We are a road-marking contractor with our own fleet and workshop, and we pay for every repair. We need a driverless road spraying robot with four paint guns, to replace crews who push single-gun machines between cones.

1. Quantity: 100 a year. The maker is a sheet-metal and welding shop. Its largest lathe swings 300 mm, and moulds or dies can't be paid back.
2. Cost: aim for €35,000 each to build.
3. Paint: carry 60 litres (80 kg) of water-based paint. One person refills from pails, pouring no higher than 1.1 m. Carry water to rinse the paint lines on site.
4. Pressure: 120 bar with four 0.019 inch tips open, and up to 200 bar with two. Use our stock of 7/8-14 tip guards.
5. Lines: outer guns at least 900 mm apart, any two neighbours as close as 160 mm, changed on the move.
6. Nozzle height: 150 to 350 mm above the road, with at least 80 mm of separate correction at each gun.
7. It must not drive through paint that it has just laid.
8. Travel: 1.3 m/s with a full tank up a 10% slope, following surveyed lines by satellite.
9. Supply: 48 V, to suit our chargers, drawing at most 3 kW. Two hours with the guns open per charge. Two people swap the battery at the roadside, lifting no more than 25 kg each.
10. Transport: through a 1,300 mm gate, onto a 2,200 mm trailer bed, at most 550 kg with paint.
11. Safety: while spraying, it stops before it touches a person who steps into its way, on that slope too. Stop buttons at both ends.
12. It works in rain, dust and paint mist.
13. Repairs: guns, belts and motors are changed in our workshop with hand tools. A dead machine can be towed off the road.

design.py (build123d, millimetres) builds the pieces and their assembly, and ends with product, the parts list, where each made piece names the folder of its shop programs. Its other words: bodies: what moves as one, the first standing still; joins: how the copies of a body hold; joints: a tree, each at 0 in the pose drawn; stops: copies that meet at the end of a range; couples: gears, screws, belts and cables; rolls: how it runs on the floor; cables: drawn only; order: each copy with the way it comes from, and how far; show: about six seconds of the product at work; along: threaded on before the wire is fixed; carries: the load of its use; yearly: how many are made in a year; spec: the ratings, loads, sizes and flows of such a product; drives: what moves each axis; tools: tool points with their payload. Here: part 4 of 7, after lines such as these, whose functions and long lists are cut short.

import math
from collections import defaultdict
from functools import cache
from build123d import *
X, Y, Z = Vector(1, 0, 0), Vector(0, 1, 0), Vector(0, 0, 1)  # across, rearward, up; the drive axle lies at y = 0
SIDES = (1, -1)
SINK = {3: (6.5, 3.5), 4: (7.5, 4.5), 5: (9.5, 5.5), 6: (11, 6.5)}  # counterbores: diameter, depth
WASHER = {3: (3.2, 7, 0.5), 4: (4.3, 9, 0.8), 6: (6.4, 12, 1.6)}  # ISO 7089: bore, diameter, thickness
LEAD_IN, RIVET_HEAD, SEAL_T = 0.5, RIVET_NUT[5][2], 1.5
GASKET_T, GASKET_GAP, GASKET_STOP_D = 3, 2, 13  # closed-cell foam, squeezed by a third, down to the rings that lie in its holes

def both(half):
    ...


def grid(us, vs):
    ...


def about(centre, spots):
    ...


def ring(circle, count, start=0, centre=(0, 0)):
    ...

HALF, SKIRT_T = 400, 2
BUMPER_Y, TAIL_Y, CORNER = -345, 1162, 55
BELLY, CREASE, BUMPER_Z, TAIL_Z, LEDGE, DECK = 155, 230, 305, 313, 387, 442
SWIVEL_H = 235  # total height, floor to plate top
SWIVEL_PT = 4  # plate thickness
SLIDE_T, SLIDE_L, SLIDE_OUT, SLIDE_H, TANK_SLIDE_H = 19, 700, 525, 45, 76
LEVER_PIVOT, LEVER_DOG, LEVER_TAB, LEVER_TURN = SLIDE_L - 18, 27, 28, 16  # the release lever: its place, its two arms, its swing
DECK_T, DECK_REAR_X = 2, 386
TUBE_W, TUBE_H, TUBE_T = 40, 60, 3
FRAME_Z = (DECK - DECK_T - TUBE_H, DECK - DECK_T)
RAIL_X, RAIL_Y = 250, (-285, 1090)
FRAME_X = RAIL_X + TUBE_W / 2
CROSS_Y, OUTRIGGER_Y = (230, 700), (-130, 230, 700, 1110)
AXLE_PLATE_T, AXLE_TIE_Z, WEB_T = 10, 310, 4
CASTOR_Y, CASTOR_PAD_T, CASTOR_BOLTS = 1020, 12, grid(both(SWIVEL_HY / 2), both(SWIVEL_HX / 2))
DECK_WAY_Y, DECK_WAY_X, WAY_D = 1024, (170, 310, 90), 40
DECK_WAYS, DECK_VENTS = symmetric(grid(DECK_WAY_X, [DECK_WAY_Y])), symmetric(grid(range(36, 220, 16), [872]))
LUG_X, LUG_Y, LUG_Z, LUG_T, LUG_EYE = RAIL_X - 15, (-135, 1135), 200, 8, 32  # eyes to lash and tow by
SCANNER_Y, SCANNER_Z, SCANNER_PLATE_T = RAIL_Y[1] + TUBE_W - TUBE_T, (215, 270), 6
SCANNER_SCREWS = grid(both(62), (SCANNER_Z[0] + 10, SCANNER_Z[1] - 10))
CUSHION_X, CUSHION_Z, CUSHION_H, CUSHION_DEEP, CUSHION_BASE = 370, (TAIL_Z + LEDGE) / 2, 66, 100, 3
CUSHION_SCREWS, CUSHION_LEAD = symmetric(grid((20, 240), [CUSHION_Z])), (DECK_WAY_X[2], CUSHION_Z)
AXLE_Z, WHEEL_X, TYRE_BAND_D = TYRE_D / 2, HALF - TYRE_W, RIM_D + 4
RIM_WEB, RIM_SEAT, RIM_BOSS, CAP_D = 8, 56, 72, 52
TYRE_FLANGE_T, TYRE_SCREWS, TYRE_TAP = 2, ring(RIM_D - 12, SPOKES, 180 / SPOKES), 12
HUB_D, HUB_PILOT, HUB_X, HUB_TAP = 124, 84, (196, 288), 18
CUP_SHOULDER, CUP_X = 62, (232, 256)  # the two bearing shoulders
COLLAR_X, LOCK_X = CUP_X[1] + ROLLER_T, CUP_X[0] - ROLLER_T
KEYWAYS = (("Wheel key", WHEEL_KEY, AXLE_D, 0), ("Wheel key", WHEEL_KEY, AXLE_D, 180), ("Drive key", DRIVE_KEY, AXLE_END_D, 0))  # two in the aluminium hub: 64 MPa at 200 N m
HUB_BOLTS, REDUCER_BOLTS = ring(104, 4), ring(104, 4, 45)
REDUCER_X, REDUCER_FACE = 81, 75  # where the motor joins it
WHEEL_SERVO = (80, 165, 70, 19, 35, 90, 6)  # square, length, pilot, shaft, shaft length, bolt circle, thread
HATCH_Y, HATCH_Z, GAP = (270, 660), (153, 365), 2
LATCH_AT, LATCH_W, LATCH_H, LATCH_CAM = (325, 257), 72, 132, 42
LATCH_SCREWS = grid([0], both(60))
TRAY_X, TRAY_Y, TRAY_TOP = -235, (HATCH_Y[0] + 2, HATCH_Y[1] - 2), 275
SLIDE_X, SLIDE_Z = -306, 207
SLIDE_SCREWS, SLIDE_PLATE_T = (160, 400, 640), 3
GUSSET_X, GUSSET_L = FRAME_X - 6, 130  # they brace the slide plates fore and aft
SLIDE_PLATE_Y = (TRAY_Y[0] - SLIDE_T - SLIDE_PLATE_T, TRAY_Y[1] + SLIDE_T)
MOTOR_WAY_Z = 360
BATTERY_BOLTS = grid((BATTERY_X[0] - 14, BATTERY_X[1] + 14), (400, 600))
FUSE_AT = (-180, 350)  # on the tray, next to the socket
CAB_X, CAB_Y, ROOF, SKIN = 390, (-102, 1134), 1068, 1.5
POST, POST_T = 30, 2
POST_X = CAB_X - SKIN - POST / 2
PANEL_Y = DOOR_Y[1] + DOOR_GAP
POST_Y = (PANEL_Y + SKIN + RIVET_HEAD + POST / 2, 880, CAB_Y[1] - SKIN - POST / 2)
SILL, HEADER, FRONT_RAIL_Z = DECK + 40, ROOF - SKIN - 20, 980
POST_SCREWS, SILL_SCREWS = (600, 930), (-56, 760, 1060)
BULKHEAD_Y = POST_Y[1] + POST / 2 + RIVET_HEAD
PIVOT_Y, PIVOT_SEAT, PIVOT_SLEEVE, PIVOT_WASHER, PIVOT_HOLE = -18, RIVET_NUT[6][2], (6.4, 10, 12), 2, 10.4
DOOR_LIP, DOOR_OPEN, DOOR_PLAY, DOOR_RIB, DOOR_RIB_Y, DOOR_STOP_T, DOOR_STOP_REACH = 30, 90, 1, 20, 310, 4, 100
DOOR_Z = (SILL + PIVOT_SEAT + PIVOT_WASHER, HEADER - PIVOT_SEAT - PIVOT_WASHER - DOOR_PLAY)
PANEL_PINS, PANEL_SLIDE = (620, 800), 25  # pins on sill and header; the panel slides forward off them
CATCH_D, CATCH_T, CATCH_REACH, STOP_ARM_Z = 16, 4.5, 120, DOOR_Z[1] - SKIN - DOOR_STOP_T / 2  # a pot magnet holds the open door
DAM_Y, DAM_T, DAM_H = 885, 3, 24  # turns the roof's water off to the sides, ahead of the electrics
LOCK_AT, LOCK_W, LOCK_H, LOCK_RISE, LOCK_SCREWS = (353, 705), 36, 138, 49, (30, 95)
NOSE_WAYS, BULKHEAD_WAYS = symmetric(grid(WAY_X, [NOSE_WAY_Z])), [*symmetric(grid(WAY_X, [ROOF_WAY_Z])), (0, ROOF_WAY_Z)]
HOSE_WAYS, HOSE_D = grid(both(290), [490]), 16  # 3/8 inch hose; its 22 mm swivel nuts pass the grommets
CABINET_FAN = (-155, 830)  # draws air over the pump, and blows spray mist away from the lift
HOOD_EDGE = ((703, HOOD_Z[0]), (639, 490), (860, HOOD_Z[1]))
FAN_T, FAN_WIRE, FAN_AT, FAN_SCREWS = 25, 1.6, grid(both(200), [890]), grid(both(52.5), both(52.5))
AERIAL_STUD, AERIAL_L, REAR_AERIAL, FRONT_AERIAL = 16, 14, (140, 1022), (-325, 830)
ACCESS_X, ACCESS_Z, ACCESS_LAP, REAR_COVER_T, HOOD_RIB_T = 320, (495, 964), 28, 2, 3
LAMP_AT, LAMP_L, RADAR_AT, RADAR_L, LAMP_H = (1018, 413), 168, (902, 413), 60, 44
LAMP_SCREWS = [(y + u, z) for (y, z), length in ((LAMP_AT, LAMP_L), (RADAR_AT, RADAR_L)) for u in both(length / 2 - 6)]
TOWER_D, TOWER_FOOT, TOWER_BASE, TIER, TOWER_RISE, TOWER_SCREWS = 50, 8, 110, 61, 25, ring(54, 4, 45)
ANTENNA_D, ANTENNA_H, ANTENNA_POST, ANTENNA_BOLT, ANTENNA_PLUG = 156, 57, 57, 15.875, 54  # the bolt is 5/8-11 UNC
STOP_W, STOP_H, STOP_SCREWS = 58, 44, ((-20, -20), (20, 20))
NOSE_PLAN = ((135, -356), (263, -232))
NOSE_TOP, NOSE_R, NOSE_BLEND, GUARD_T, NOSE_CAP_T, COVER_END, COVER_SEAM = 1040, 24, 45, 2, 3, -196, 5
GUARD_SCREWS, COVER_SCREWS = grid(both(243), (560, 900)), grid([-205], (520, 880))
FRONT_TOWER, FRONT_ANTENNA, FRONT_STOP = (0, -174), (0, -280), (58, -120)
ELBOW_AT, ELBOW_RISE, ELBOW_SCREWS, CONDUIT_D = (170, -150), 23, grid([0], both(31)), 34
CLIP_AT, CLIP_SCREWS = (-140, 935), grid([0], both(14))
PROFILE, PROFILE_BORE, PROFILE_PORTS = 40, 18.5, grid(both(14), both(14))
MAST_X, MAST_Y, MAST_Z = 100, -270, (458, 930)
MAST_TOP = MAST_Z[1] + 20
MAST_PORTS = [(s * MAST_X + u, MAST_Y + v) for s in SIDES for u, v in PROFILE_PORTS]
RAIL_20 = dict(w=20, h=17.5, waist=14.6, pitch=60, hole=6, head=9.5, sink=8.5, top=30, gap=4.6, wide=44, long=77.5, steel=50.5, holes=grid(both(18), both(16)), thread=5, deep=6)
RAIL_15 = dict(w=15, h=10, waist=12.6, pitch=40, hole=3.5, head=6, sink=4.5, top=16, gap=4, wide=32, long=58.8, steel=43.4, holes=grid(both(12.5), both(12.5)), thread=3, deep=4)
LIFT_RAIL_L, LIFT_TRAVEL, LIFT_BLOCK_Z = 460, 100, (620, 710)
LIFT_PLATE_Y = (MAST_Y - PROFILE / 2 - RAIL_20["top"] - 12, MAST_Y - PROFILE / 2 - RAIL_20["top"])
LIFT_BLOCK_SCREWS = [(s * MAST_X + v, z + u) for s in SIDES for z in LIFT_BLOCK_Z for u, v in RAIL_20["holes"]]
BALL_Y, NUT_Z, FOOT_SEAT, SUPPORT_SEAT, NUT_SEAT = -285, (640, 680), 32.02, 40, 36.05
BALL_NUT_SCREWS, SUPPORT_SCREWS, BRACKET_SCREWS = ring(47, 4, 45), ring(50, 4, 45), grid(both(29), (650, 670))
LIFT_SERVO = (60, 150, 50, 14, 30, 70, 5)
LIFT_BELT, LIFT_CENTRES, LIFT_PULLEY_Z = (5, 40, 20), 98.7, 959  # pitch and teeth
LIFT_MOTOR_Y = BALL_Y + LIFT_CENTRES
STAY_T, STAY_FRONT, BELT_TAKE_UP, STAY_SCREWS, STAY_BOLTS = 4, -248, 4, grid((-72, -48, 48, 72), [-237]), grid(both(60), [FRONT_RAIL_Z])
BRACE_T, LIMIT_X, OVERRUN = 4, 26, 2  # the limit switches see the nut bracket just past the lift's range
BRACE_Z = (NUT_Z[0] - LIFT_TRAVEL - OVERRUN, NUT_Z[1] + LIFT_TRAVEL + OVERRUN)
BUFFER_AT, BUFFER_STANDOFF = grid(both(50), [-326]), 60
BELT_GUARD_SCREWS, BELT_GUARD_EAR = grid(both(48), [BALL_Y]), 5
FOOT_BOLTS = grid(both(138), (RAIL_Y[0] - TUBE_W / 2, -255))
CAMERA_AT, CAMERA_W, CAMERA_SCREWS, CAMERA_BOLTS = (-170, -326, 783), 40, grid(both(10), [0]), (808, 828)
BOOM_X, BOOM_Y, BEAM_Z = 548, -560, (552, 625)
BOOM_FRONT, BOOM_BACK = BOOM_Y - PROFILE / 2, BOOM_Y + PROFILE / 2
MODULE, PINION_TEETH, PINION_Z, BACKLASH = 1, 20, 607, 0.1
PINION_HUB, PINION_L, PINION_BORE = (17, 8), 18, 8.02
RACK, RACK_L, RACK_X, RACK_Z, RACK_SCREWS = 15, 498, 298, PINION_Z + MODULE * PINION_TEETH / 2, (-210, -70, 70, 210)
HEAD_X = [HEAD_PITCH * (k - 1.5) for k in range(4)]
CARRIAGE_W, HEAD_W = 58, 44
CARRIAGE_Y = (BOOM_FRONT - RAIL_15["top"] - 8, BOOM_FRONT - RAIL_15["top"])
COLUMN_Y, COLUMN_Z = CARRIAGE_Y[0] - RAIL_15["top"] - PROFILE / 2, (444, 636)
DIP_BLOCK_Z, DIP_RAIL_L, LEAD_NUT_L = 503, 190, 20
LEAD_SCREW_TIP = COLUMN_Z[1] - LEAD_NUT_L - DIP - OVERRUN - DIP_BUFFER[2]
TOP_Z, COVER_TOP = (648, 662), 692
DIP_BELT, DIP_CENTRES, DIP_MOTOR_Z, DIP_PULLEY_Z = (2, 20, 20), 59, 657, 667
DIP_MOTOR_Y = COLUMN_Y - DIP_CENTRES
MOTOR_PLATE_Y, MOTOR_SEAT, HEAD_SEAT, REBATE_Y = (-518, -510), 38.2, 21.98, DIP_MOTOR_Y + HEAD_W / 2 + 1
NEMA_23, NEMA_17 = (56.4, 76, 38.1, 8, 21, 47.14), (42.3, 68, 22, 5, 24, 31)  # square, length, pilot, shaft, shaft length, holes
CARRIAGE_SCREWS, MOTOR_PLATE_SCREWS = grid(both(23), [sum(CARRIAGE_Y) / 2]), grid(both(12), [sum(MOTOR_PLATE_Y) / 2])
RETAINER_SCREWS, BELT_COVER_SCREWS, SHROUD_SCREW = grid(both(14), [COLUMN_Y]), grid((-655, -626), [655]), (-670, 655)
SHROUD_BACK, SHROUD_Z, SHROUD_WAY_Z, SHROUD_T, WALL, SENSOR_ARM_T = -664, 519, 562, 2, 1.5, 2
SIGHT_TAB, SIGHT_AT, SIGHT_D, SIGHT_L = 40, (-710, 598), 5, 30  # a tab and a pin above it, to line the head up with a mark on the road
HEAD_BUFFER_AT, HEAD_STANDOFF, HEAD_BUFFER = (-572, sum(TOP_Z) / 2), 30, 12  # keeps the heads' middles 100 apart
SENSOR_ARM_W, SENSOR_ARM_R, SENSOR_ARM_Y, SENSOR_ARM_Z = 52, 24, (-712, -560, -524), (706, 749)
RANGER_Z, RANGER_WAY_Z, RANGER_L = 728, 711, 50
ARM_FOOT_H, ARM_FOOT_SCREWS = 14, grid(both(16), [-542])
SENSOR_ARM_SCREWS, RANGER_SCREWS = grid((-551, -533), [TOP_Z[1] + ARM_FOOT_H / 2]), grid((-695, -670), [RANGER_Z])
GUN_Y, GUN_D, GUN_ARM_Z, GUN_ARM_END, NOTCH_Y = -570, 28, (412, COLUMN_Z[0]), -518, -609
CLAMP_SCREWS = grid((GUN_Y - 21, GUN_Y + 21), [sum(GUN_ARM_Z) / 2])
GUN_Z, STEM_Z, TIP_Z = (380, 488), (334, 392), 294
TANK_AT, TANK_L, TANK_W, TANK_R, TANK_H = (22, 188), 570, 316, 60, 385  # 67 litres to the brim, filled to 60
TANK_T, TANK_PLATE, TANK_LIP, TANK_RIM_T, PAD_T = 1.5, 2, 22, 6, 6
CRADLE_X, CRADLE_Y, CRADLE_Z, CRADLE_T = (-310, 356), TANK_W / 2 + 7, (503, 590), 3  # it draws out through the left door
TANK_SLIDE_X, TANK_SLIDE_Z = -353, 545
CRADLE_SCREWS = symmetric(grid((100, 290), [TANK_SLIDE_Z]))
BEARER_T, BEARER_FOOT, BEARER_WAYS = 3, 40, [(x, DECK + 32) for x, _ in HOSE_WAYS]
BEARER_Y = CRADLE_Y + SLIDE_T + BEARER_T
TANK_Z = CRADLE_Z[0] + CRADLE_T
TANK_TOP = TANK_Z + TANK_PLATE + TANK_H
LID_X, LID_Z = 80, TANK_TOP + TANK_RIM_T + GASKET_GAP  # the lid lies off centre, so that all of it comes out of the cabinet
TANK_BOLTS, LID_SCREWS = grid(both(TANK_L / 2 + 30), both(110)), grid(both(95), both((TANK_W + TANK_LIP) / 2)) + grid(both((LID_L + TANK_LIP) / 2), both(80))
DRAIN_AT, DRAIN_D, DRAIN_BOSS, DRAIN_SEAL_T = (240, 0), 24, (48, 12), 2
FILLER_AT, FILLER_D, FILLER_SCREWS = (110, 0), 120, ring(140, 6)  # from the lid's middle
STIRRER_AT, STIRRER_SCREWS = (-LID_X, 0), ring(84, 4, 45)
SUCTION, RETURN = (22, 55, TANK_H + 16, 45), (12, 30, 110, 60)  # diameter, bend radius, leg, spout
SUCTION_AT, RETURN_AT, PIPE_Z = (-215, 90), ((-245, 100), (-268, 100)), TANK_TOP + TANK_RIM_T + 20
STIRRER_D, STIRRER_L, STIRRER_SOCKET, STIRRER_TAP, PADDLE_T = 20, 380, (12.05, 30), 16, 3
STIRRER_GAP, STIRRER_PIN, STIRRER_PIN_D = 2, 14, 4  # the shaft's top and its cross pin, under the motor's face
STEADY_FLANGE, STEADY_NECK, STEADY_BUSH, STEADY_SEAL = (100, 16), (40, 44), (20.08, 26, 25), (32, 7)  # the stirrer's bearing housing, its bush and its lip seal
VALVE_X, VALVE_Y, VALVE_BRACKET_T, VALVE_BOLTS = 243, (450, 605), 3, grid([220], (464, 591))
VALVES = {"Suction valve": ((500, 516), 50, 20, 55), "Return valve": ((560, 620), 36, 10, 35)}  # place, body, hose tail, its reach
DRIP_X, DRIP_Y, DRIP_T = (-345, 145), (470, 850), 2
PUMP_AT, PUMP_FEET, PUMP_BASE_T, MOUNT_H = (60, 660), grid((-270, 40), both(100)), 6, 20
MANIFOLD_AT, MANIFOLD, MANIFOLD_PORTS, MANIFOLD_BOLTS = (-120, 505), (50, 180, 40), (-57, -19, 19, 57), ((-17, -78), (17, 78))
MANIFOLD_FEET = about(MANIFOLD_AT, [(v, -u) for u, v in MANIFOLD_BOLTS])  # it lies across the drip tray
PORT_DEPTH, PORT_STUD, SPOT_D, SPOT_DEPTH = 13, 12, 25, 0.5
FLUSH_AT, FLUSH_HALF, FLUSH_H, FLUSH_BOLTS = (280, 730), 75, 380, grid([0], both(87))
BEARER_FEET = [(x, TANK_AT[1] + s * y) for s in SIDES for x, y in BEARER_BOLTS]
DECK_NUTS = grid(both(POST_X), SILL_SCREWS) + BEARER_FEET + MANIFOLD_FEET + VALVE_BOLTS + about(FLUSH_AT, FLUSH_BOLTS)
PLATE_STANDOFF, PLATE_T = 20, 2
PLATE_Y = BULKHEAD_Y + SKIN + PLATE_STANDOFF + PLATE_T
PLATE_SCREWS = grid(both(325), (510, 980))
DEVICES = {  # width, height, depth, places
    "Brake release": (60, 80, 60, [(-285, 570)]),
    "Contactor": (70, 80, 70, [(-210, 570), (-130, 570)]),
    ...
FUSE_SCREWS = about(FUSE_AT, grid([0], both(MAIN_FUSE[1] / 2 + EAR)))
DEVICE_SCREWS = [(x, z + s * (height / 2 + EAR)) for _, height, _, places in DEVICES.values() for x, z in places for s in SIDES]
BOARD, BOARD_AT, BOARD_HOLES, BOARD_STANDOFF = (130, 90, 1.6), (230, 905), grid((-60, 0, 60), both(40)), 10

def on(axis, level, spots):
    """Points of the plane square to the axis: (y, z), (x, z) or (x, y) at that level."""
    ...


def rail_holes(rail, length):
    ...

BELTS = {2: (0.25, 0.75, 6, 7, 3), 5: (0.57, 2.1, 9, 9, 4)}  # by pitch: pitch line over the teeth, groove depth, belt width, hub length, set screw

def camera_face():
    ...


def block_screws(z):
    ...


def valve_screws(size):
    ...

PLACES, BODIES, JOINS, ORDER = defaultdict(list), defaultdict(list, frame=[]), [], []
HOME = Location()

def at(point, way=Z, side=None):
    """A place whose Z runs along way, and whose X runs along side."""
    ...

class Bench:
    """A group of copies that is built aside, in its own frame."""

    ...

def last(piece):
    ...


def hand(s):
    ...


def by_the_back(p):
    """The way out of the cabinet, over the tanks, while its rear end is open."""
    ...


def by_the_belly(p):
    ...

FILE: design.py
def chassis():
    b, mid = Bench("chassis"), sum(FRAME_Z) / 2
    front = b.put("Front member", Pos(0, RAIL_Y[0] - TUBE_W / 2, mid))
    rails = [b.put("Side rail", at((s * RAIL_X, sum(RAIL_Y) / 2, mid), Z, Y), Y, weld=[front]) for s in SIDES]  # MIG welds throughout
    cross = [b.put("Cross member", Pos(0, y, mid), Z, 70, weld=rails) for y in CROSS_Y]
    rear = b.put("Tie member", Pos(0, RAIL_Y[1] + TUBE_W / 2, mid), Y, weld=rails)
    spine = b.put("Spine", at((0, (RAIL_Y[1] + CROSS_Y[1] + TUBE_W / 2) / 2, mid), Z, Y), Z, 70, weld=[cross[1], rear])
    post = b.put("Castor post", at((0, CASTOR_Y, (FRAME_Z[0] + SWIVEL_H + CASTOR_PAD_T) / 2), Y, Z), -Z, weld=[spine])
    web = b.put("Castor web", Pos(0, CASTOR_Y + TUBE_H / 2, 0), -Z, weld=[post, *rails])
    b.put("Castor pad", Pos(0, CASTOR_Y, SWIVEL_H), -Z, weld=[post, web])
    plates = [b.put("Axle plate", at((s * FRAME_X, 0, AXLE_Z), X * s, Y * s), X * s, weld=[rail]) for s, rail in zip(SIDES, rails)]
    b.put("Tie member", Pos(0, 0, AXLE_TIE_Z), Y, 130, weld=plates)
    for y, member, way in zip(SLIDE_PLATE_Y, cross, (Y, -Y)):
        plate = b.put("Slide plate", Pos(0, y, 0), way, weld=[member, *rails])
        for s, rail in zip(SIDES, rails):
            b.put("Slide gusset", at((s * GUSSET_X, y + SLIDE_PLATE_T * (way.Y < 0), 0), Z, X * -way.Y), -Z, weld=[plate, rail])
    b.put("Scanner plate", Pos(0, SCANNER_Y, 0), -Z, weld=[rear])
    for s, rail in zip(SIDES, rails):
        for y, members in zip(LUG_Y, ([rail], [rail, rear])):
            b.put("Lashing lug", Pos(s * LUG_X, y, LUG_Z), -Z, weld=members)
        for y in OUTRIGGER_Y:
            b.put("Outrigger", at((s * FRAME_X, y, FRAME_Z[1]), Z, X * s), X * s, weld=[rail if y < RAIL_Y[1] else rear])
    ledge = b.put("Ledge", Pos(0, 0, LEDGE), Y, 460, weld=[*rails, rear])
    floor = Bench("deck")
    deck = floor.put("Deck", Pos(0, 0, DECK), weld=[*rails, *cross, front, rear])
    floor.clinch(6, deck, -Z, DECK - DECK_T, DECK_NUTS)
    b.mount(floor, Z, 60)
    skirts = [b.put(f"{hand(s).title()} skirt", HOME, X * s, 120, weld=[deck, ledge]) for s in SIDES]
    b.put("Front bumper", HOME, -Y, 150, weld=[deck, *skirts])
    back = Bench("rear bumper")
    back.clinch(5, back.put("Rear bumper", weld=[ledge, *skirts]), -Y, TAIL_Y - SKIRT_T, CUSHION_SCREWS)
    b.mount(back, Y, 160)
    return b


def wheel_drive(robot, s):
    side, frame = hand(s), at((0, 0, AXLE_Z), X * s, Y * s)
    wheel, spun = f"{side} wheel", Rot(0, 0, -13)
    axle = Bench(f"{side} axle", frame * spun, wheel)
    shaft = axle.put("Axle")
    axle.put("Bearing cone", Pos(0, 0, CUP_X[1]), -Z, 135, press=[shaft])
    hub = Bench(f"{side} hub", frame)
    housing = hub.put("Hub housing")
    for z, way in zip(CUP_X, (-Z, Z)):
        hub.put("Bearing cup", at((0, 0, z), way), way, 45, press=[housing])
    hub.mount(axle, Z, 150)
    hub.put("Bearing cone", at((0, 0, CUP_X[0]), -Z), -Z, 95, wheel, press=[shaft])
    hub.put("Axle nut", at((0, 0, LOCK_X), -Z), -Z, 75, wheel)
    hub.put("Shaft seal", Pos(0, 0, HUB_X[1] - 9), Z, 80, press=[housing])
    for name, (_, _, _, depth, z), d, turn in KEYWAYS:
        keyway = spun * Rot(0, 0, turn)
        hub.put(name, keyway * Pos(d / 2 - depth, 0, z), (keyway * Pos(X)).position, 15, wheel)
    robot.mount(hub, X * -s, 95, [Z * -200])
    robot.fasten("Cap screw M8x25", X * s, s * (FRAME_X + AXLE_PLATE_T), about((0, AXLE_Z), HUB_BOLTS))
    gear, motor = Bench(f"{side} drive"), at((s * REDUCER_X, REDUCER_FACE, AXLE_Z), -Y, Z)
    gear.unit(Z, 60, ("Reducer", at((0, 0, AXLE_Z), X * s, Z * -s)), ("Reducer output", frame * spun, wheel), ("Reducer input", motor, f"{side} rotor"))
    gear.unit(Y, 40, ("Wheel motor", motor), ("Wheel motor shaft", motor, f"{side} rotor"))
    gear.fasten("Cap screw M6x20", Y, REDUCER_FACE + 8, ring(WHEEL_SERVO[5], 4, 45, (s * REDUCER_X, AXLE_Z)))
    robot.mount(gear, X * -s, 60, [Z * -200])
    robot.fasten("Cap screw M8x100", X * s, s * (FRAME_X + AXLE_PLATE_T), about((0, AXLE_Z), REDUCER_BOLTS))
    shod = Bench(wheel, frame * spun * Pos(0, 0, WHEEL_X), wheel)
    rim = shod.put("Rim")
    _, band = shod.unit(-Z, 110, ("Tyre",), ("Tyre band",))
    JOINS.append([band, rim, "press"])
    shod.fasten("Button screw M5x12", -Z, -TYRE_FLANGE_T, TYRE_SCREWS)
    robot.mount(shod, X * s, 120)
    robot.put("End washer", frame * Pos(0, 0, WHEEL_X + RIM_SEAT), X * s, 60, wheel)
    robot.fasten("Button screw M10x25", X * s, s * (WHEEL_X + RIM_SEAT + 5), [(0, AXLE_Z)], wheel)
    robot.put("Hub cap", frame * Pos(0, 0, WHEEL_X + RIM_BOSS), X * s, 60, wheel, press=[last("Rim")])


def wheels(robot):
    place = Pos(0, CASTOR_Y, SWIVEL_H) * Rot(0, 0, -90)
    robot.unit(-Z, 100, ("Castor plate", place), ("Castor fork", place, "castor fork"), ("Castor wheel", place, "castor wheel"))
    robot.fasten("Cap screw M10x16", -Z, SWIVEL_H - SWIVEL_PT, about((0, CASTOR_Y), CASTOR_BOLTS), then=lambda p: [X * math.copysign(60, p.X), Z * -200])
    for s in SIDES:
        wheel_drive(robot, s)


def tail_guards(robot):
    robot.put("Scanner", Pos(0, SCANNER_Y, 0), Y)
    robot.fasten("Cap screw M5x12", Y, SCANNER_Y + 4, SCANNER_SCREWS, travel=130)
    robot.put("Safety bumper", Pos(0, TAIL_Y, 0), Y)
    robot.fasten("Button screw M5x10", Y, TAIL_Y + CUSHION_BASE, CUSHION_SCREWS, travel=CUSHION_DEEP + 15)


def slide_pair(b, kind, start, level, flanks, wall, screws):
    """Two locking slides, screwed to a drawer's flanks from inside."""
    for n, (y, inward) in enumerate(zip(flanks, (1, -1)), 1):
        place = at((start, y - inward * SLIDE_T, level), Y * inward, X)
        b.unit(Y * -inward, 30, (f"{kind} runner", place), (f"{kind} track", place, "frame"), (f"{kind} lever", place * Pos(LEVER_PIVOT, 0, 0), f"{b.body} lever {n}"))
        b.fasten("Button screw M5x10", Y * inward, y + inward * wall, screws)


def drawer(robot):
    robot.fasten("Deck grommet", Z, DECK - DECK_T, DECK_WAYS)
    for y in SLIDE_PLATE_Y:
        robot.fasten("Plate grommet", Y, y, grid(both(DECK_WAY_X[0]), [MOTOR_WAY_Z - 4]))
    b = Bench("drawer", body="drawer")
    b.put("Hatch", Pos(HALF, 0, 0), X, weld=[b.put("Battery tray")])
    b.put("Hatch latch", at((HALF, *LATCH_AT), X, Y), X, 30)
    b.fasten("Button screw M4x6", -X, HALF - SKIRT_T, about(LATCH_AT, LATCH_SCREWS))
    spots = about((SLIDE_X, SLIDE_Z), grid(SLIDE_SCREWS, [0]))
    slide_pair(b, "Slide", SLIDE_X, SLIDE_Z, TRAY_Y, SKIRT_T, spots)
    b.put("Battery", Pos(0, 0, HATCH_Z[0] + SKIRT_T), Z, 220)
    b.fasten("Button screw M8x16", -Z, HATCH_Z[0], BATTERY_BOLTS)
    b.fasten("Lock nut M8", Z, HATCH_Z[0] + SKIRT_T + 3, BATTERY_BOLTS)
    b.put("Main fuse", Pos(*FUSE_AT, HATCH_Z[0] + SKIRT_T), Z, 220)
    b.fasten("Button screw M4x12", -Z, HATCH_Z[0], FUSE_SCREWS)
    b.fasten("Lock nut M4", Z, HATCH_Z[0] + SKIRT_T + 2, FUSE_SCREWS)
    robot.mount(b, X, SLIDE_L + 50)
    for y, inward in zip(TRAY_Y, (1, -1)):
        robot.fasten("Button screw M5x8", Y * -inward, y - inward * (SLIDE_T + SLIDE_PLATE_T), spots, then=by_the_belly)
    # Each latch comes with its barrel in it, and its cam is screwed on from behind; here barrel and cam go in as one
    robot.put("Hatch cam", at((HALF, LATCH_AT[0], LATCH_AT[1] + LATCH_CAM), X, Y), -X, 24.5, "hatch cam", then=[Y * -220, X * 120])


def stirrer(lid, place):
    """The housing takes the side load of the paddle and keeps paint from the motor; a cross pin drives the shaft and carries it."""
    face, step = STEADY_FLANGE[1], STEADY_SEAL[1] + LEAD_IN - STEADY_NECK[1]
    b = Bench("stirrer bearing", lid.frame * place, "tank")
    housing = b.put("Stirrer housing")
    b.put("Stirrer bush", Pos(0, 0, step), -Z, 40, press=[housing])
    b.put("Stirrer seal", Pos(0, 0, step - STEADY_SEAL[1]), -Z, 20, press=[housing])
    lid.mount(b, Z, 60)
    b, tip = Bench("stirrer", lid.frame * place * Pos(0, 0, face), "stirrer"), face - STIRRER_GAP - STIRRER_L - PADDLE_T
    b.unit(Z, 40, ("Stirrer motor", HOME, "tank"), ("Stirrer motor shaft",))
    shaft = b.put("Stirrer shaft", Pos(0, 0, -STIRRER_GAP), -Z, 40)
    b.put("Stirrer pin", at((-STIRRER_D / 2, 0, -STIRRER_PIN), X), X, 30, press=[shaft])
    lid.mount(b, Z, STIRRER_L + 10)
    lid.fasten("Stainless cap screw M5x25", Z, place.position.Z + face + 5, about(STIRRER_AT, STIRRER_SCREWS), travel=90)
    lid.put("Paddle", place * Pos(0, 0, tip), -Z, 100, "stirrer")
    lid.fasten("Stainless cap screw M8x16", -Z, place.position.Z + tip, [STIRRER_AT], "stirrer")


def tank(robot):
    """Drawn out, the tank stands in the open: a pail tips over the filler, the lid lifts off, and another pail goes under the drain."""
    (x, y), top, boss = TANK_AT, LID_Z + TANK_PLATE, TANK_Z - DRAIN_BOSS[1]
    pad, screws = top + PAD_T, about((x + LID_X, y), LID_SCREWS)
    for s in SIDES:
        robot.put("Tank bearer", at((0, y, 0), Z, X * s))
        robot.fasten("Plate grommet", Y * s, y + s * (BEARER_Y - BEARER_T), BEARER_WAYS)
    robot.fasten("Cap screw M6x10", Z, DECK + BEARER_T, BEARER_FEET)
    b = Bench("cradle", Pos(0, y, 0), "tank")
    b.clinch(6, b.put("Tank cradle"), -Z, CRADLE_Z[0], about((x, 0), TANK_BOLTS))
    slide_pair(b, "Tank slide", TANK_SLIDE_X, TANK_SLIDE_Z, both(CRADLE_Y), CRADLE_T, CRADLE_SCREWS)
    robot.mount(b, X, SLIDE_L + 50)
    for s in SIDES:
        robot.fasten("Button screw M5x8", Y * s, y + s * BEARER_Y, CRADLE_SCREWS)
    b = Bench("tank", Pos(x, y, 0), "tank")
    floor = b.put("Tank floor", Pos(0, 0, TANK_Z))
    b.put("Drain boss", Pos(*DRAIN_AT, boss), -Z, weld=[floor])  # TIG welds
    rim = b.put("Tank rim", Pos(0, 0, TANK_TOP), weld=[b.put("Tank shell", Pos(0, 0, TANK_Z + TANK_PLATE), weld=[floor])])
    b.put("Suction pipe", Pos(*SUCTION_AT, PIPE_Z), Z, SUCTION[2], weld=[rim])
    for spot in RETURN_AT:
        b.put("Return pipe", Pos(*spot, PIPE_Z), Z, RETURN[2], weld=[rim])
    for piece, drop in (("Drain seal", 0), ("Drain plug", DRAIN_SEAL_T)):
        b.fasten(piece, -Z, boss - drop, [DRAIN_AT])
    robot.mount(b, Z, 120)
    robot.fasten("Stainless cap screw M6x10", Z, TANK_Z + TANK_PLATE, about(TANK_AT, TANK_BOLTS), "tank")
    robot.put("Lid gasket", Pos(x + LID_X, y, LID_Z - GASKET_GAP), body="tank")
    robot.fasten("Gasket stop", Z, LID_Z - GASKET_GAP, screws, "tank")
    b = Bench("lid", Pos(x + LID_X, y, 0), "tank")
    b.put("Lid pad", Pos(0, 0, top), weld=[b.put("Tank lid", Pos(0, 0, LID_Z))])
    b.put("Filler", Pos(*FILLER_AT, pad), Z, 90)
    b.fasten("Stainless button screw M5x8", Z, pad + 3, about(FILLER_AT, FILLER_SCREWS))
    stirrer(b, Pos(*STIRRER_AT, pad))
    robot.mount(b, Z, STIRRER_L + 10)
    robot.fasten("Thumb screw M6x12", Z, top, screws, "tank", travel=120)


def pump(robot):
    feet, stand = about(PUMP_AT, PUMP_FEET), DECK + DRIP_T + MOUNT_H
    robot.put("Drip tray", Pos(0, 0, DECK))
    robot.fasten("Pump mount", Z, DECK + DRIP_T, feet)
    robot.fasten("Lock nut M8", -Z, DECK - DECK_T, feet)
    robot.unit(Z, 60, ("Pump drive", Pos(*PUMP_AT, stand)), ("Pump cylinder", Pos(*PUMP_AT, stand)))
    robot.fasten("Cap screw M8x12", Z, stand + PUMP_BASE_T, feet)
    b, face = Bench("manifold", at((*MANIFOLD_AT, DECK + DRIP_T), Z, -Y)), MANIFOLD[2] - SPOT_DEPTH
    b.put("Manifold")
    b.fasten("Bonded seal", Z, face, grid([0], MANIFOLD_PORTS))
    for name, y in zip(("Hose nipple", "Hose nipple", "Relief valve", "Dump valve"), MANIFOLD_PORTS):
        b.fasten(name, Z, face + SEAL_T, [(0, y)])
    for name, s in (("Hose nipple", 1), ("Pressure transducer", -1)):
        for piece, out in (("Bonded seal", 0), (name, SEAL_T)):
            b.fasten(piece, Y * s, s * (MANIFOLD[1] / 2 - SPOT_DEPTH + out), [(0, MANIFOLD[2] / 2)])
    robot.mount(b, Z, 500)
    robot.fasten("Cap screw M6x50", Z, DECK + DRIP_T + MANIFOLD[2], MANIFOLD_FEET)
    b = Bench("changeover valves")
    b.put("Valve bracket")
    for name, (centre, size, *_) in VALVES.items():
        place = at((VALVE_X, *centre), X, Y)
        b.unit(X, 50, (name, place), (f"{name} handle", place, name.lower()))
        b.fasten("Button screw M5x10", -X, VALVE_X - VALVE_BRACKET_T, about(centre, valve_screws(size)))
    robot.mount(b, Z, 500)
    robot.fasten("Cap screw M6x10", Z, DECK + VALVE_BRACKET_T, VALVE_BOLTS)
    robot.put("Flush tank", Pos(*FLUSH_AT, DECK), Z, 500)
    robot.fasten("Cap screw M6x12", Z, DECK + 6, about(FLUSH_AT, FLUSH_BOLTS))


def fan(b, n, centre, inward, inside, sheet, screw):
    """A fan and its finger guard, bolted through the sheet."""
    place = at((centre[0], inside, centre[1]), Y * inward)
    b.unit(Y * inward, 40, ("Fan", place), ("Fan rotor", place, f"fan {n}"))
    b.put("Fan guard", place * Pos(0, 0, FAN_T), Y * inward, 20)
    b.fasten(screw, Y * -inward, inside - inward * sheet, about(centre, FAN_SCREWS))
    b.fasten("Lock nut M4", Y * inward, inside + inward * (FAN_T + FAN_WIRE), about(centre, FAN_SCREWS))


def studded(b, piece, nut, way, level, spot):
    b.fasten(piece, way, level, [spot], travel=50)
    b.fasten(nut, -way, level - way.Y * SKIN, [spot], travel=40)


def pivot_pin(b, spot, face, way, then=None):
    for piece, rise in (("Pivot sleeve", 0), ("Button screw M6x30", PIVOT_SLEEVE[2])):
        b.fasten(piece, way, face + way.Z * rise, [spot], then=then)

def cabinet(robot):
    b, front = Bench("cabinet"), CAB_Y[0] + SKIN + POST / 2
    rail, headers, sills, uprights, posts = b.put("Front rail", Pos(0, front, 0)), [], [], [], []
    for s in SIDES:
        corner = b.put("Front post", Pos(s * POST_X, front, 0), X * s, weld=[rail])
        sills.append(b.put("Sill", Pos(s * POST_X, 0, 0), -Z, weld=[corner]))
        posts.append([b.put("Post", Pos(s * POST_X, y, 0) * Rot(0, 0, 180 * (y == POST_Y[0])), X * s, weld=sills[-1:]) for y in POST_Y])
        headers.append(b.put("Header", Pos(s * POST_X, 0, 0), weld=posts[-1]))
        for piece, member in (("Door stop", headers[-1]), ("Door strike", posts[-1][0])):
            b.put(piece, Pos(s * (POST_X - POST / 2 - DOOR_STOP_T / 2), 0, 0), X * -s, weld=[member])
        uprights.append(corner)
    for y in POST_Y:
        b.put("Roof bow", Pos(0, y, 0), weld=headers)
    roof = b.put("Cabinet roof", HOME, -Y, 1050, weld=[*headers, *uprights])  # skins are stitch welded
    sides = [b.put("Cabinet side", Pos(s * (CAB_X - SKIN / 2), 0, 0), X * s, weld=[roof, sill, header]) for s, sill, header in zip(SIDES, sills, headers)]
    for s, side in zip(SIDES, sides):
        b.clinch(3, side, X * -s, s * (CAB_X - SKIN), LAMP_SCREWS)
    b.put("Rear band", Pos(0, CAB_Y[1], 0), Y, weld=sides)
    b.put("Roof dam", Pos(0, DAM_Y, ROOF), weld=[roof])  # an unbroken seam
    b.put("Hood seal", Pos(0, HOOD_EDGE[2][0] - 5, ROOF), glue=[roof])
    b.rivet(6, rail, -Y, CAB_Y[0] + SKIN, STAY_BOLTS)
    for s, sill, header, row in zip(SIDES, sills, headers, posts):
        b.rivet(6, sill, Z, SILL, grid([s * POST_X], (PIVOT_Y, PANEL_PINS[0])))
        b.rivet(6, header, -Z, HEADER, grid([s * POST_X], (PIVOT_Y, PANEL_PINS[1])))
        for post, y, way in zip(row, POST_Y, (-1, 1, 1)):
            b.rivet(5, post, Y * way, y + way * POST / 2, grid([s * POST_X], POST_SCREWS))
        b.fasten("Door catch", X * -s, s * (POST_X - POST / 2 - DOOR_STOP_T), [(PIVOT_Y + CATCH_REACH, STOP_ARM_Z)])
        for y, face, way in zip(PANEL_PINS, (SILL + PIVOT_SEAT, HEADER - PIVOT_SEAT), (Z, -Z)):
            pivot_pin(b, (s * POST_X, y), face, way)
    fan(b, 1, CABINET_FAN, 1, CAB_Y[0] + SKIN, SKIN, "Button screw M4x35")
    studded(b, "Aerial", "Aerial nut", -Y, CAB_Y[0], FRONT_AERIAL)
    robot.mount(b, Z, 650)
    robot.fasten("Cap screw M6x10", Z, DECK + POST_T, grid(both(POST_X), SILL_SCREWS), then=by_the_back, travel=55)
    robot.fasten("Cap screw M6x20", -Y, CAB_Y[0] - STAY_T, STAY_BOLTS)
    for s in SIDES:
        for name, centre in (("Side lamp", LAMP_AT), ("Side radar", RADAR_AT)):
            robot.put(name, at((s * CAB_X, *centre), X * s), X * s)
        robot.fasten("Button screw M3x10", X * s, s * (CAB_X + 7), LAMP_SCREWS)
    robot.fasten("Wall grommet", Y, CAB_Y[0], NOSE_WAYS + HOSE_WAYS)


def doors(robot):
    for s in SIDES:
        side, out = hand(s), X * s
        robot.put(f"{side.title()} service panel", Pos(s * CAB_X, 0, 0), -Y, PANEL_SLIDE, then=[out * 60])
        robot.fasten("Thumb screw M5x16", -Y, PANEL_Y, grid([s * POST_X], POST_SCREWS), then=lambda p: [out * 60])
        b = Bench(f"{side} door", body=f"{side} door")
        door = b.put(f"{side.title()} door", Pos(s * CAB_X, 0, 0))
        b.put("Door rib", Pos(s * (CAB_X - 2 * SKIN - DOOR_RIB / 2), DOOR_RIB_Y, 0), -out, weld=[door])
        b.put("Door stop arm", at((s * POST_X, PIVOT_Y, DOOR_Z[1] - SKIN - DOOR_STOP_T / 2), Z * s, out), -out, weld=[door])
        b.put("Door lock", at((s * CAB_X, *LOCK_AT), out, Y * s), out, 40)
        b.fasten("Button screw M4x6", -out, s * (CAB_X - SKIN), about(LOCK_AT, grid([0], LOCK_SCREWS)))
        robot.mount(b, out, 40, [Y * 22, out * 140])
        robot.put("Door cam", at((s * CAB_X, *LOCK_AT), out, Y), -out, 50, f"{side} cam", then=[Y * 100, Z * 220, Y * 750])
        for face, way, gap in ((SILL + PIVOT_SEAT, Z, 0), (HEADER - PIVOT_SEAT, -Z, DOOR_PLAY)):
            robot.put("Pivot washer", at((s * POST_X, PIVOT_Y, face - gap), way), out, 40)  # its thickness is picked to suit the welded opening
            pivot_pin(robot, (s * POST_X, PIVOT_Y), face, way, by_the_back)


def electrics(robot):
    b = Bench("electrics")
    b.put("Bulkhead", Pos(0, BULKHEAD_Y, 0))
    b.fasten("Wall grommet", Y, BULKHEAD_Y, BULKHEAD_WAYS)
    b.fasten("Plate standoff", Y, BULKHEAD_Y + SKIN, PLATE_SCREWS)
    b.fasten("Lock nut M5", -Y, BULKHEAD_Y, PLATE_SCREWS)
    back = Bench("electrical plate")
    plate = back.put("Electrical plate", Pos(0, PLATE_Y, 0))
    for thread, spots in ((4, DEVICE_SCREWS), (3, about(BOARD_AT, BOARD_HOLES))):
        back.clinch(thread, plate, -Y, PLATE_Y - PLATE_T, spots)
    b.mount(back, Y, 60)
    b.fasten("Button screw M5x8", Y, PLATE_Y, PLATE_SCREWS)
    for name, (*_, places) in DEVICES.items():
        b.unit(Y, 90, *[(name, at((x, PLATE_Y, z), Y, -X)) for x, z in places])
    b.fasten("Button screw M4x6", Y, PLATE_Y + 2, DEVICE_SCREWS)
    b.fasten("Board standoff", Y, PLATE_Y, about(BOARD_AT, BOARD_HOLES))
    b.put("Valve board", at((BOARD_AT[0], PLATE_Y + BOARD_STANDOFF, BOARD_AT[1]), Y, -X), Y, 90)
    b.fasten("Button screw M3x6", Y, PLATE_Y + BOARD_STANDOFF + BOARD[2], about(BOARD_AT, BOARD_HOLES))
    robot.mount(b, Y, 15, [X * 800])
    robot.fasten("Button screw M5x16", Y, BULKHEAD_Y + SKIN, grid(both(POST_X), POST_SCREWS), then=by_the_back)


def pulley(b, name, centre, level, belt, flat, length, body):
    """A pulley on an upright shaft, with its set screw on the flat."""
    boss, screw = BELTS[belt[0]][3:]
    b.put(name, Pos(*centre, level), Z, 30, body)
    b.fasten(f"Set screw M{screw}x{length}", X, centre[0] + flat + length, [(centre[1], level + boss / 2)], body)


def mast(robot):
    face, mid, axis, back = MAST_Y - PROFILE / 2, sum(MAST_Z) / 2, (0, BALL_Y), MAST_Y + PROFILE / 2
    b = Bench("mast")
    b.put("Mast foot")
    b.unit(Z, 30, *[("Mast post", Pos(s * MAST_X, MAST_Y, 0)) for s in SIDES])
    b.fasten("Cap screw M5x25", -Z, DECK + SINK[5][1], MAST_PORTS)
    for s in SIDES:
        b.put("Lift rail", at((s * MAST_X, face, mid), -Y, Z), -Y)
        b.fasten("Cap screw M5x20", -Y, face - RAIL_20["h"] + RAIL_20["sink"], [(s * MAST_X, mid + u) for u in rail_holes(RAIL_20, LIFT_RAIL_L)])
        for z in LIFT_BLOCK_Z:
            b.put("Lift block", at((s * MAST_X, face, z), -Y, Z), Z, 370, "boom")
    b.fasten("Lift buffer", Z, MAST_Z[0], BUFFER_AT)
    spindle = Bench("spindle", Pos(*axis, 0), "boom")
    screw, _ = spindle.unit(Z, 20, ("Lift screw", HOME, "lift screw"), ("Lift nut", Pos(0, 0, NUT_Z[0])))
    spindle.put("Nut bracket", HOME, Z, 350)
    spindle.fasten("Cap screw M6x20", -Z, NUT_Z[0] - 10, BALL_NUT_SCREWS)
    _, race = spindle.unit(-Z, 20, ("Foot bearing outer", Pos(0, 0, MAST_Z[0] - 9), "frame"), ("Foot bearing inner", Pos(0, 0, MAST_Z[0] - 9), "lift screw"))
    JOINS.append([race, screw, "press"])
    b.mount(spindle, Z, 500)
    head = Bench("mast head")
    head.put("Mast head")
    head.unit(-Z, 30, ("Screw support", Pos(*axis, MAST_Z[1])), ("Support sleeve", Pos(*axis, MAST_Z[1]), "lift screw"))
    head.fasten("Cap screw M5x25", -Z, MAST_Z[1] - 15, about(axis, SUPPORT_SCREWS))
    head.fasten("Buffer standoff", -Z, MAST_Z[1], BUFFER_AT)
    head.fasten("Lift buffer", -Z, MAST_Z[1] - BUFFER_STANDOFF, BUFFER_AT)
    b.mount(head, Z, 150)
    b.fasten("Cap screw M5x25", Z, MAST_TOP - SINK[5][1], MAST_PORTS)
    b.put("Spindle nut", Pos(*axis, MAST_TOP), Z, 40, "lift screw")
    b.put("Lift plate", HOME, -Y, body="boom")
    b.fasten("Cap screw M5x12", -Y, LIFT_PLATE_Y[0] + SINK[5][1], LIFT_BLOCK_SCREWS, "boom")
    b.fasten("Cap screw M6x16", -Y, LIFT_PLATE_Y[0] + SINK[6][1], BRACKET_SCREWS, "boom")
    for z in BRACE_Z:
        b.put("Mast brace", Pos(0, back, z), Y)
        b.fasten("Cap screw M5x12", Y, back + BRACE_T, grid(both(MAST_X), [z]))
        b.fasten("Limit switch", Y, back + BRACE_T, [(LIMIT_X, z)])
    b.put("Mast stay")
    b.fasten("Cap screw M6x16", Z, MAST_TOP + STAY_T, STAY_SCREWS)
    motor = Pos(0, LIFT_MOTOR_Y, MAST_TOP)
    b.unit(-Z, 40, ("Lift motor", motor), ("Lift motor shaft", motor, "lift rotor"))
    b.fasten("Button screw M5x10", Z, MAST_TOP + STAY_T, ring(LIFT_SERVO[5], 4, 45, (0, LIFT_MOTOR_Y)))
    pulley(b, "Screw pulley", axis, LIFT_PULLEY_Z, LIFT_BELT, 5, 8, "lift screw")
    pulley(b, "Motor pulley", (0, LIFT_MOTOR_Y), LIFT_PULLEY_Z, LIFT_BELT, 5.5, 8, "lift rotor")
    b.wind("Lift belt", Pos(*axis, LIFT_PULLEY_Z))
    b.put("Belt guard")
    b.fasten("Washer M4", Z, MAST_TOP + BELT_GUARD_EAR, BELT_GUARD_SCREWS)
    b.fasten("Cap screw M4x12", Z, MAST_TOP + BELT_GUARD_EAR + WASHER[4][2], BELT_GUARD_SCREWS)
    robot.mount(b, Z, 60)
    for name, spots, level in (("Cap screw M8x35", FOOT_BOLTS[::2], FRAME_Z[1] - TUBE_T), ("Cap screw M8x30", FOOT_BOLTS[1::2], FRAME_Z[1])):
        robot.fasten(name, Z, MAST_Z[0], spots)
        robot.fasten("Lock nut M8", -Z, level, spots, then=lambda p: [Vector(0, -150, 300) - Vector(0, p.Y, p.Z), Z * -200], travel=TUBE_H + 10)
    b = Bench("camera")
    b.put("Camera bracket")
    b.frame = camera_face().location
    b.put("Camera", HOME, -Z)
    b.fasten("Button screw M4x8", Z, 3, CAMERA_SCREWS)
    robot.mount(b, -X, 100)
    robot.fasten("Cap screw M5x12", Y, back + 3, grid([-MAST_X], CAMERA_BOLTS))


def roof_gear(b, top, sheet, tower, antenna, stop, raised):
    """A signal tower, an antenna and a stop box on a sheet; on the nose the first two stand on risers, on the hood over its rib."""
    if raised:
        b.put("Tower riser", Pos(*tower, top))
        b.put("Antenna post", Pos(*antenna, top))
    under, level, screws = top - sheet - HOOD_RIB_T * (not raised), top + TOWER_RISE * raised, about(tower, TOWER_SCREWS)
    foot = Pos(*tower, level) * Rot(0, 0, 90 * raised)
    tiers = [(name, foot * Pos(0, 0, TOWER_BASE + k * TIER)) for k, name in enumerate(("Green tier", "Amber tier", "Red tier", "Tower cap"))]
    b.unit(Z, 60, ("Tower base", foot), *tiers)  # tiers and cap lock by bayonets, drawn as plain spigots
    b.fasten("Cap screw M4x45" if raised else "Cap screw M4x20", -Z, under, screws)
    b.fasten("Lock nut M4", Z, level + TOWER_FOOT, screws, then=lambda p: [Vector(p.X - tower[0], p.Y - tower[1]), Z * 350], travel=10)
    b.put("Antenna", Pos(*antenna, top + ANTENNA_POST * raised))
    b.put("Long antenna bolt" if raised else "Antenna bolt", at((*antenna, under), -Z), -Z, 85)
    box = Pos(*stop, top)
    b.unit(Z, 60, ("Stop box", box), ("Stop button", box, "front stop" if raised else "rear stop"))
    b.fasten("Cap screw M4x12" if raised else "Button screw M4x10", -Z, top - sheet, about(stop, STOP_SCREWS))


def nose(robot):
    b, top, flank = Bench("nose"), NOSE_TOP + NOSE_CAP_T, NOSE_PLAN[1][0]
    guard = b.put("Mast guard")
    for s in SIDES:
        b.clinch(4, guard, X * -s, s * (flank - GUARD_T), COVER_SCREWS + about(CLIP_AT, CLIP_SCREWS))
    b.clinch(5, guard, -Y, CAB_Y[0] - GUARD_T, GUARD_SCREWS)
    b.put("Nose cap", Pos(0, 0, NOSE_TOP), weld=[guard])
    b.fasten("Cap grommet", Z, NOSE_TOP, [FRONT_TOWER, (-ANTENNA_PLUG, FRONT_ANTENNA[1])])
    roof_gear(b, top, NOSE_CAP_T, FRONT_TOWER, FRONT_ANTENNA, FRONT_STOP, True)
    for s in SIDES:
        centre = (s * ELBOW_AT[0], ELBOW_AT[1])
        b.put("Conduit elbow", at((*centre, top), Z, X * s))
        b.fasten("Button screw M4x16", Z, top + 4, about(centre, ELBOW_SCREWS))
        b.fasten("Lock nut M4", -Z, NOSE_TOP, about(centre, ELBOW_SCREWS))
        b.put("Hose clip", at((s * flank, CLIP_AT[0] - 10, CLIP_AT[1]), X * s, Y), X * s)
        b.unit(X * s, 50, *[("Cap screw M4x12", at(p, X * s)) for p in on(X, s * (flank + 6), about(CLIP_AT, CLIP_SCREWS))])
    robot.mount(b, Z, 650)
    robot.fasten("Button screw M5x8", Y, CAB_Y[0] + SKIN, GUARD_SCREWS, then=by_the_back)
    robot.put("Nose cover", HOME, -Y, 180)
    for s in SIDES:
        robot.fasten("Button screw M4x6", X * s, s * (flank + SKIN), COVER_SCREWS)


def head(n):
    carriage, gun, screw, rotor = (f"{name} {n}" for name in ("carriage", "gun", "screw", "rotor"))
    frame, axis, mid = Pos(HEAD_X[n - 1], 0, 0), (0, COLUMN_Y), sum(COLUMN_Z) / 2
    slide = Bench(gun, frame, gun)
    slide.put("Column", Pos(*axis, 0))
    slide.put("Gun rail", at((0, COLUMN_Y + PROFILE / 2, mid), Y, Z), Y)
    slide.fasten("Cap screw M3x12", Y, COLUMN_Y + PROFILE / 2 + RAIL_15["h"] - RAIL_15["sink"], [(0, mid + u) for u in rail_holes(RAIL_15, DIP_RAIL_L)])
    slide.put("Gun block", at((0, COLUMN_Y + PROFILE / 2, DIP_BLOCK_Z), Y, Z), -Z, 100, carriage)
    spindle = Bench(f"spindle {n}", frame * Pos(*axis, 0), screw)
    shaft, _ = spindle.unit(Z, 20, ("Lead screw",), ("Lead nut", Pos(0, 0, COLUMN_Z[1]), gun))
    spindle.put("Stop buffer", Pos(0, 0, LEAD_SCREW_TIP), -Z, 20, press=[shaft])
    spindle.fasten("Stop washer", -Z, LEAD_SCREW_TIP, [(0, 0)])
    spindle.fasten("Button screw M5x8", -Z, LEAD_SCREW_TIP - 1, [(0, 0)])
    slide.mount(spindle, Z, 135)
    slide.fasten("Cap screw M5x16", Z, COLUMN_Z[1] + 6, about(axis, PROFILE_PORTS[::3]))
    slide.put("Gun arm", HOME, -Z)
    slide.fasten("Cap screw M5x40", -Z, GUN_ARM_Z[0] + SINK[5][1], about(axis, PROFILE_PORTS[::3]))
    top = Bench(f"top {n}", frame, carriage)
    plate = top.put("Top plate")
    race, _ = top.unit(Z, 20, ("Head bearing outer", Pos(*axis, TOP_Z[1] - 11)), ("Head bearing inner", Pos(*axis, TOP_Z[1] - 11), screw))
    JOINS.append([race, plate, "press"])
    top.fasten("Button screw M4x8", Z, TOP_Z[1], RETAINER_SCREWS)
    motor = Pos(0, DIP_MOTOR_Y, DIP_MOTOR_Z)
    top.unit(-Z, 40, ("Height motor", motor), ("Height motor shaft", motor, rotor))
    for piece, rise in (("Washer M3", 0), ("Button screw M3x10", WASHER[3][2])):
        top.fasten(piece, Z, TOP_Z[1] + rise, about((0, DIP_MOTOR_Y), grid(both(NEMA_17[5] / 2), both(NEMA_17[5] / 2))))
    if n != 3:
        top.put("Sensor arm foot")
        top.fasten("Cap screw M4x20", -Z, TOP_Z[0] + SINK[4][1], ARM_FOOT_SCREWS)
    b = Bench(f"head {n}", frame, carriage)
    b.put("Carriage plate")
    for z in BEAM_Z:
        b.put("Shift block", at((0, BOOM_FRONT, z), -Y, X), Y)
        b.fasten("Cap screw M3x8", -Y, CARRIAGE_Y[0] + SINK[3][1], block_screws(z))
    b.mount(slide, -Y, 120)
    b.fasten("Cap screw M3x8", Y, CARRIAGE_Y[1] - SINK[3][1], block_screws(DIP_BLOCK_Z))
    b.mount(top, Z, 50)
    b.fasten("Cap screw M4x20", Z, TOP_Z[1] - SINK[4][1], CARRIAGE_SCREWS)
    b.fasten("Thin nut M8", Z, TOP_Z[1], [axis], screw)
    pulley(b, "Head pulley", axis, DIP_PULLEY_Z, DIP_BELT, 2, 5, screw)
    pulley(b, "Head pulley", (0, DIP_MOTOR_Y), DIP_PULLEY_Z, DIP_BELT, 2, 5, rotor)
    b.wind("Head belt", Pos(0, DIP_MOTOR_Y, DIP_PULLEY_Z))
    b.put("Belt cover")
    sleeve = Bench(f"shroud {n}", frame, carriage)
    sleeve.put("Sighting pin", at((-HEAD_W / 2 - SHROUD_T, *SIGHT_AT), -X), -X, 20, weld=[sleeve.put("Shroud")])
    sleeve.fasten("Arm grommet", -X, -HEAD_W / 2, [(DIP_MOTOR_Y, SHROUD_WAY_Z)])
    if n == 4:
        sleeve.put("Height sensor", Pos(0, DIP_MOTOR_Y, SHROUD_Z), -Z)
        sleeve.fasten("Sensor nut", Z, SHROUD_Z + SHROUD_T, [(0, DIP_MOTOR_Y)])
    b.mount(sleeve, -Z, 150)
    for s in SIDES:
        b.fasten("Button screw M3x8", X * s, s * (HEAD_W / 2 + WALL), BELT_COVER_SCREWS)
        b.fasten("Button screw M3x8", X * s, s * (HEAD_W / 2 + SHROUD_T), [SHROUD_SCREW])
    if n != 3:
        arm = Bench(f"sensor arm {n}", frame, carriage)
        shell = [arm.put("Sensor arm"), arm.put("Sensor arm floor", HOME, X)]
        for s in SIDES:
            arm.put("Sensor arm cheek", Pos(s * (SENSOR_ARM_W - WALL) / 2, 0, 0), X * s, weld=shell)
        arm.fasten("Arm grommet", Y, SENSOR_ARM_Y[2] - SENSOR_ARM_T, [(0, RANGER_WAY_Z)])
        arm.put("Ranger", HOME, -Y)
        arm.fasten("Button screw M3x6", X, SENSOR_ARM_W / 2, RANGER_SCREWS)
        b.mount(arm, Z, 60)
        for s in SIDES:
            b.fasten("Button screw M4x8", X * s, s * SENSOR_ARM_W / 2, SENSOR_ARM_SCREWS)
    if n != 4:
        for piece, out in (("Head standoff", 0), ("Head buffer", HEAD_STANDOFF)):
            b.fasten(piece, X, CARRIAGE_W / 2 + out, [HEAD_BUFFER_AT])
    b.put("Motor plate", HOME, Y)
    b.fasten("Cap screw M4x20", Z, TOP_Z[1] - SINK[4][1], MOTOR_PLATE_SCREWS)
    spot = Pos(0, GUN_Y, 0)
    body, _ = b.unit(-X, 60, ("Gun", spot, gun), ("Needle", spot, f"needle {n}"))
    b.put("Clamp cap", HOME, -X, body=gun, clamp=[body])
    b.fasten("Cap screw M5x30", -X, -19.5, CLAMP_SCREWS, gun)
    b.fasten("Bonded seal", -Z, GUN_Z[0], [(0, GUN_Y)], gun)
    b.put("Stem", spot, -Z, 20, gun)
    b.put("Tip guard", spot, -Z, 20, gun)
    return b


def shift_drive(n):
    """The shift motor with its pinion, turned so that a tooth stands in a gap of the rack."""
    x = HEAD_X[n - 1]
    turn = Rot(0, 0, math.degrees((x - math.copysign(RACK_X, x)) / (MODULE * PINION_TEETH / 2)) % (360 / PINION_TEETH))
    b = Bench(f"shift drive {n}", at((x, MOTOR_PLATE_Y[1], PINION_Z), -Y, Z), f"pinion {n}")
    b.unit(Z, 20, ("Shift motor", HOME, f"carriage {n}"), ("Shift motor shaft", turn))
    b.put("Pinion", turn * Pos(0, 0, 9), Z, 20)
    b.put("Set screw M4x4", turn * at((7.5, 0, 9 + PINION_HUB[1] / 2), X), (turn * Pos(X)).position, 10)
    return b
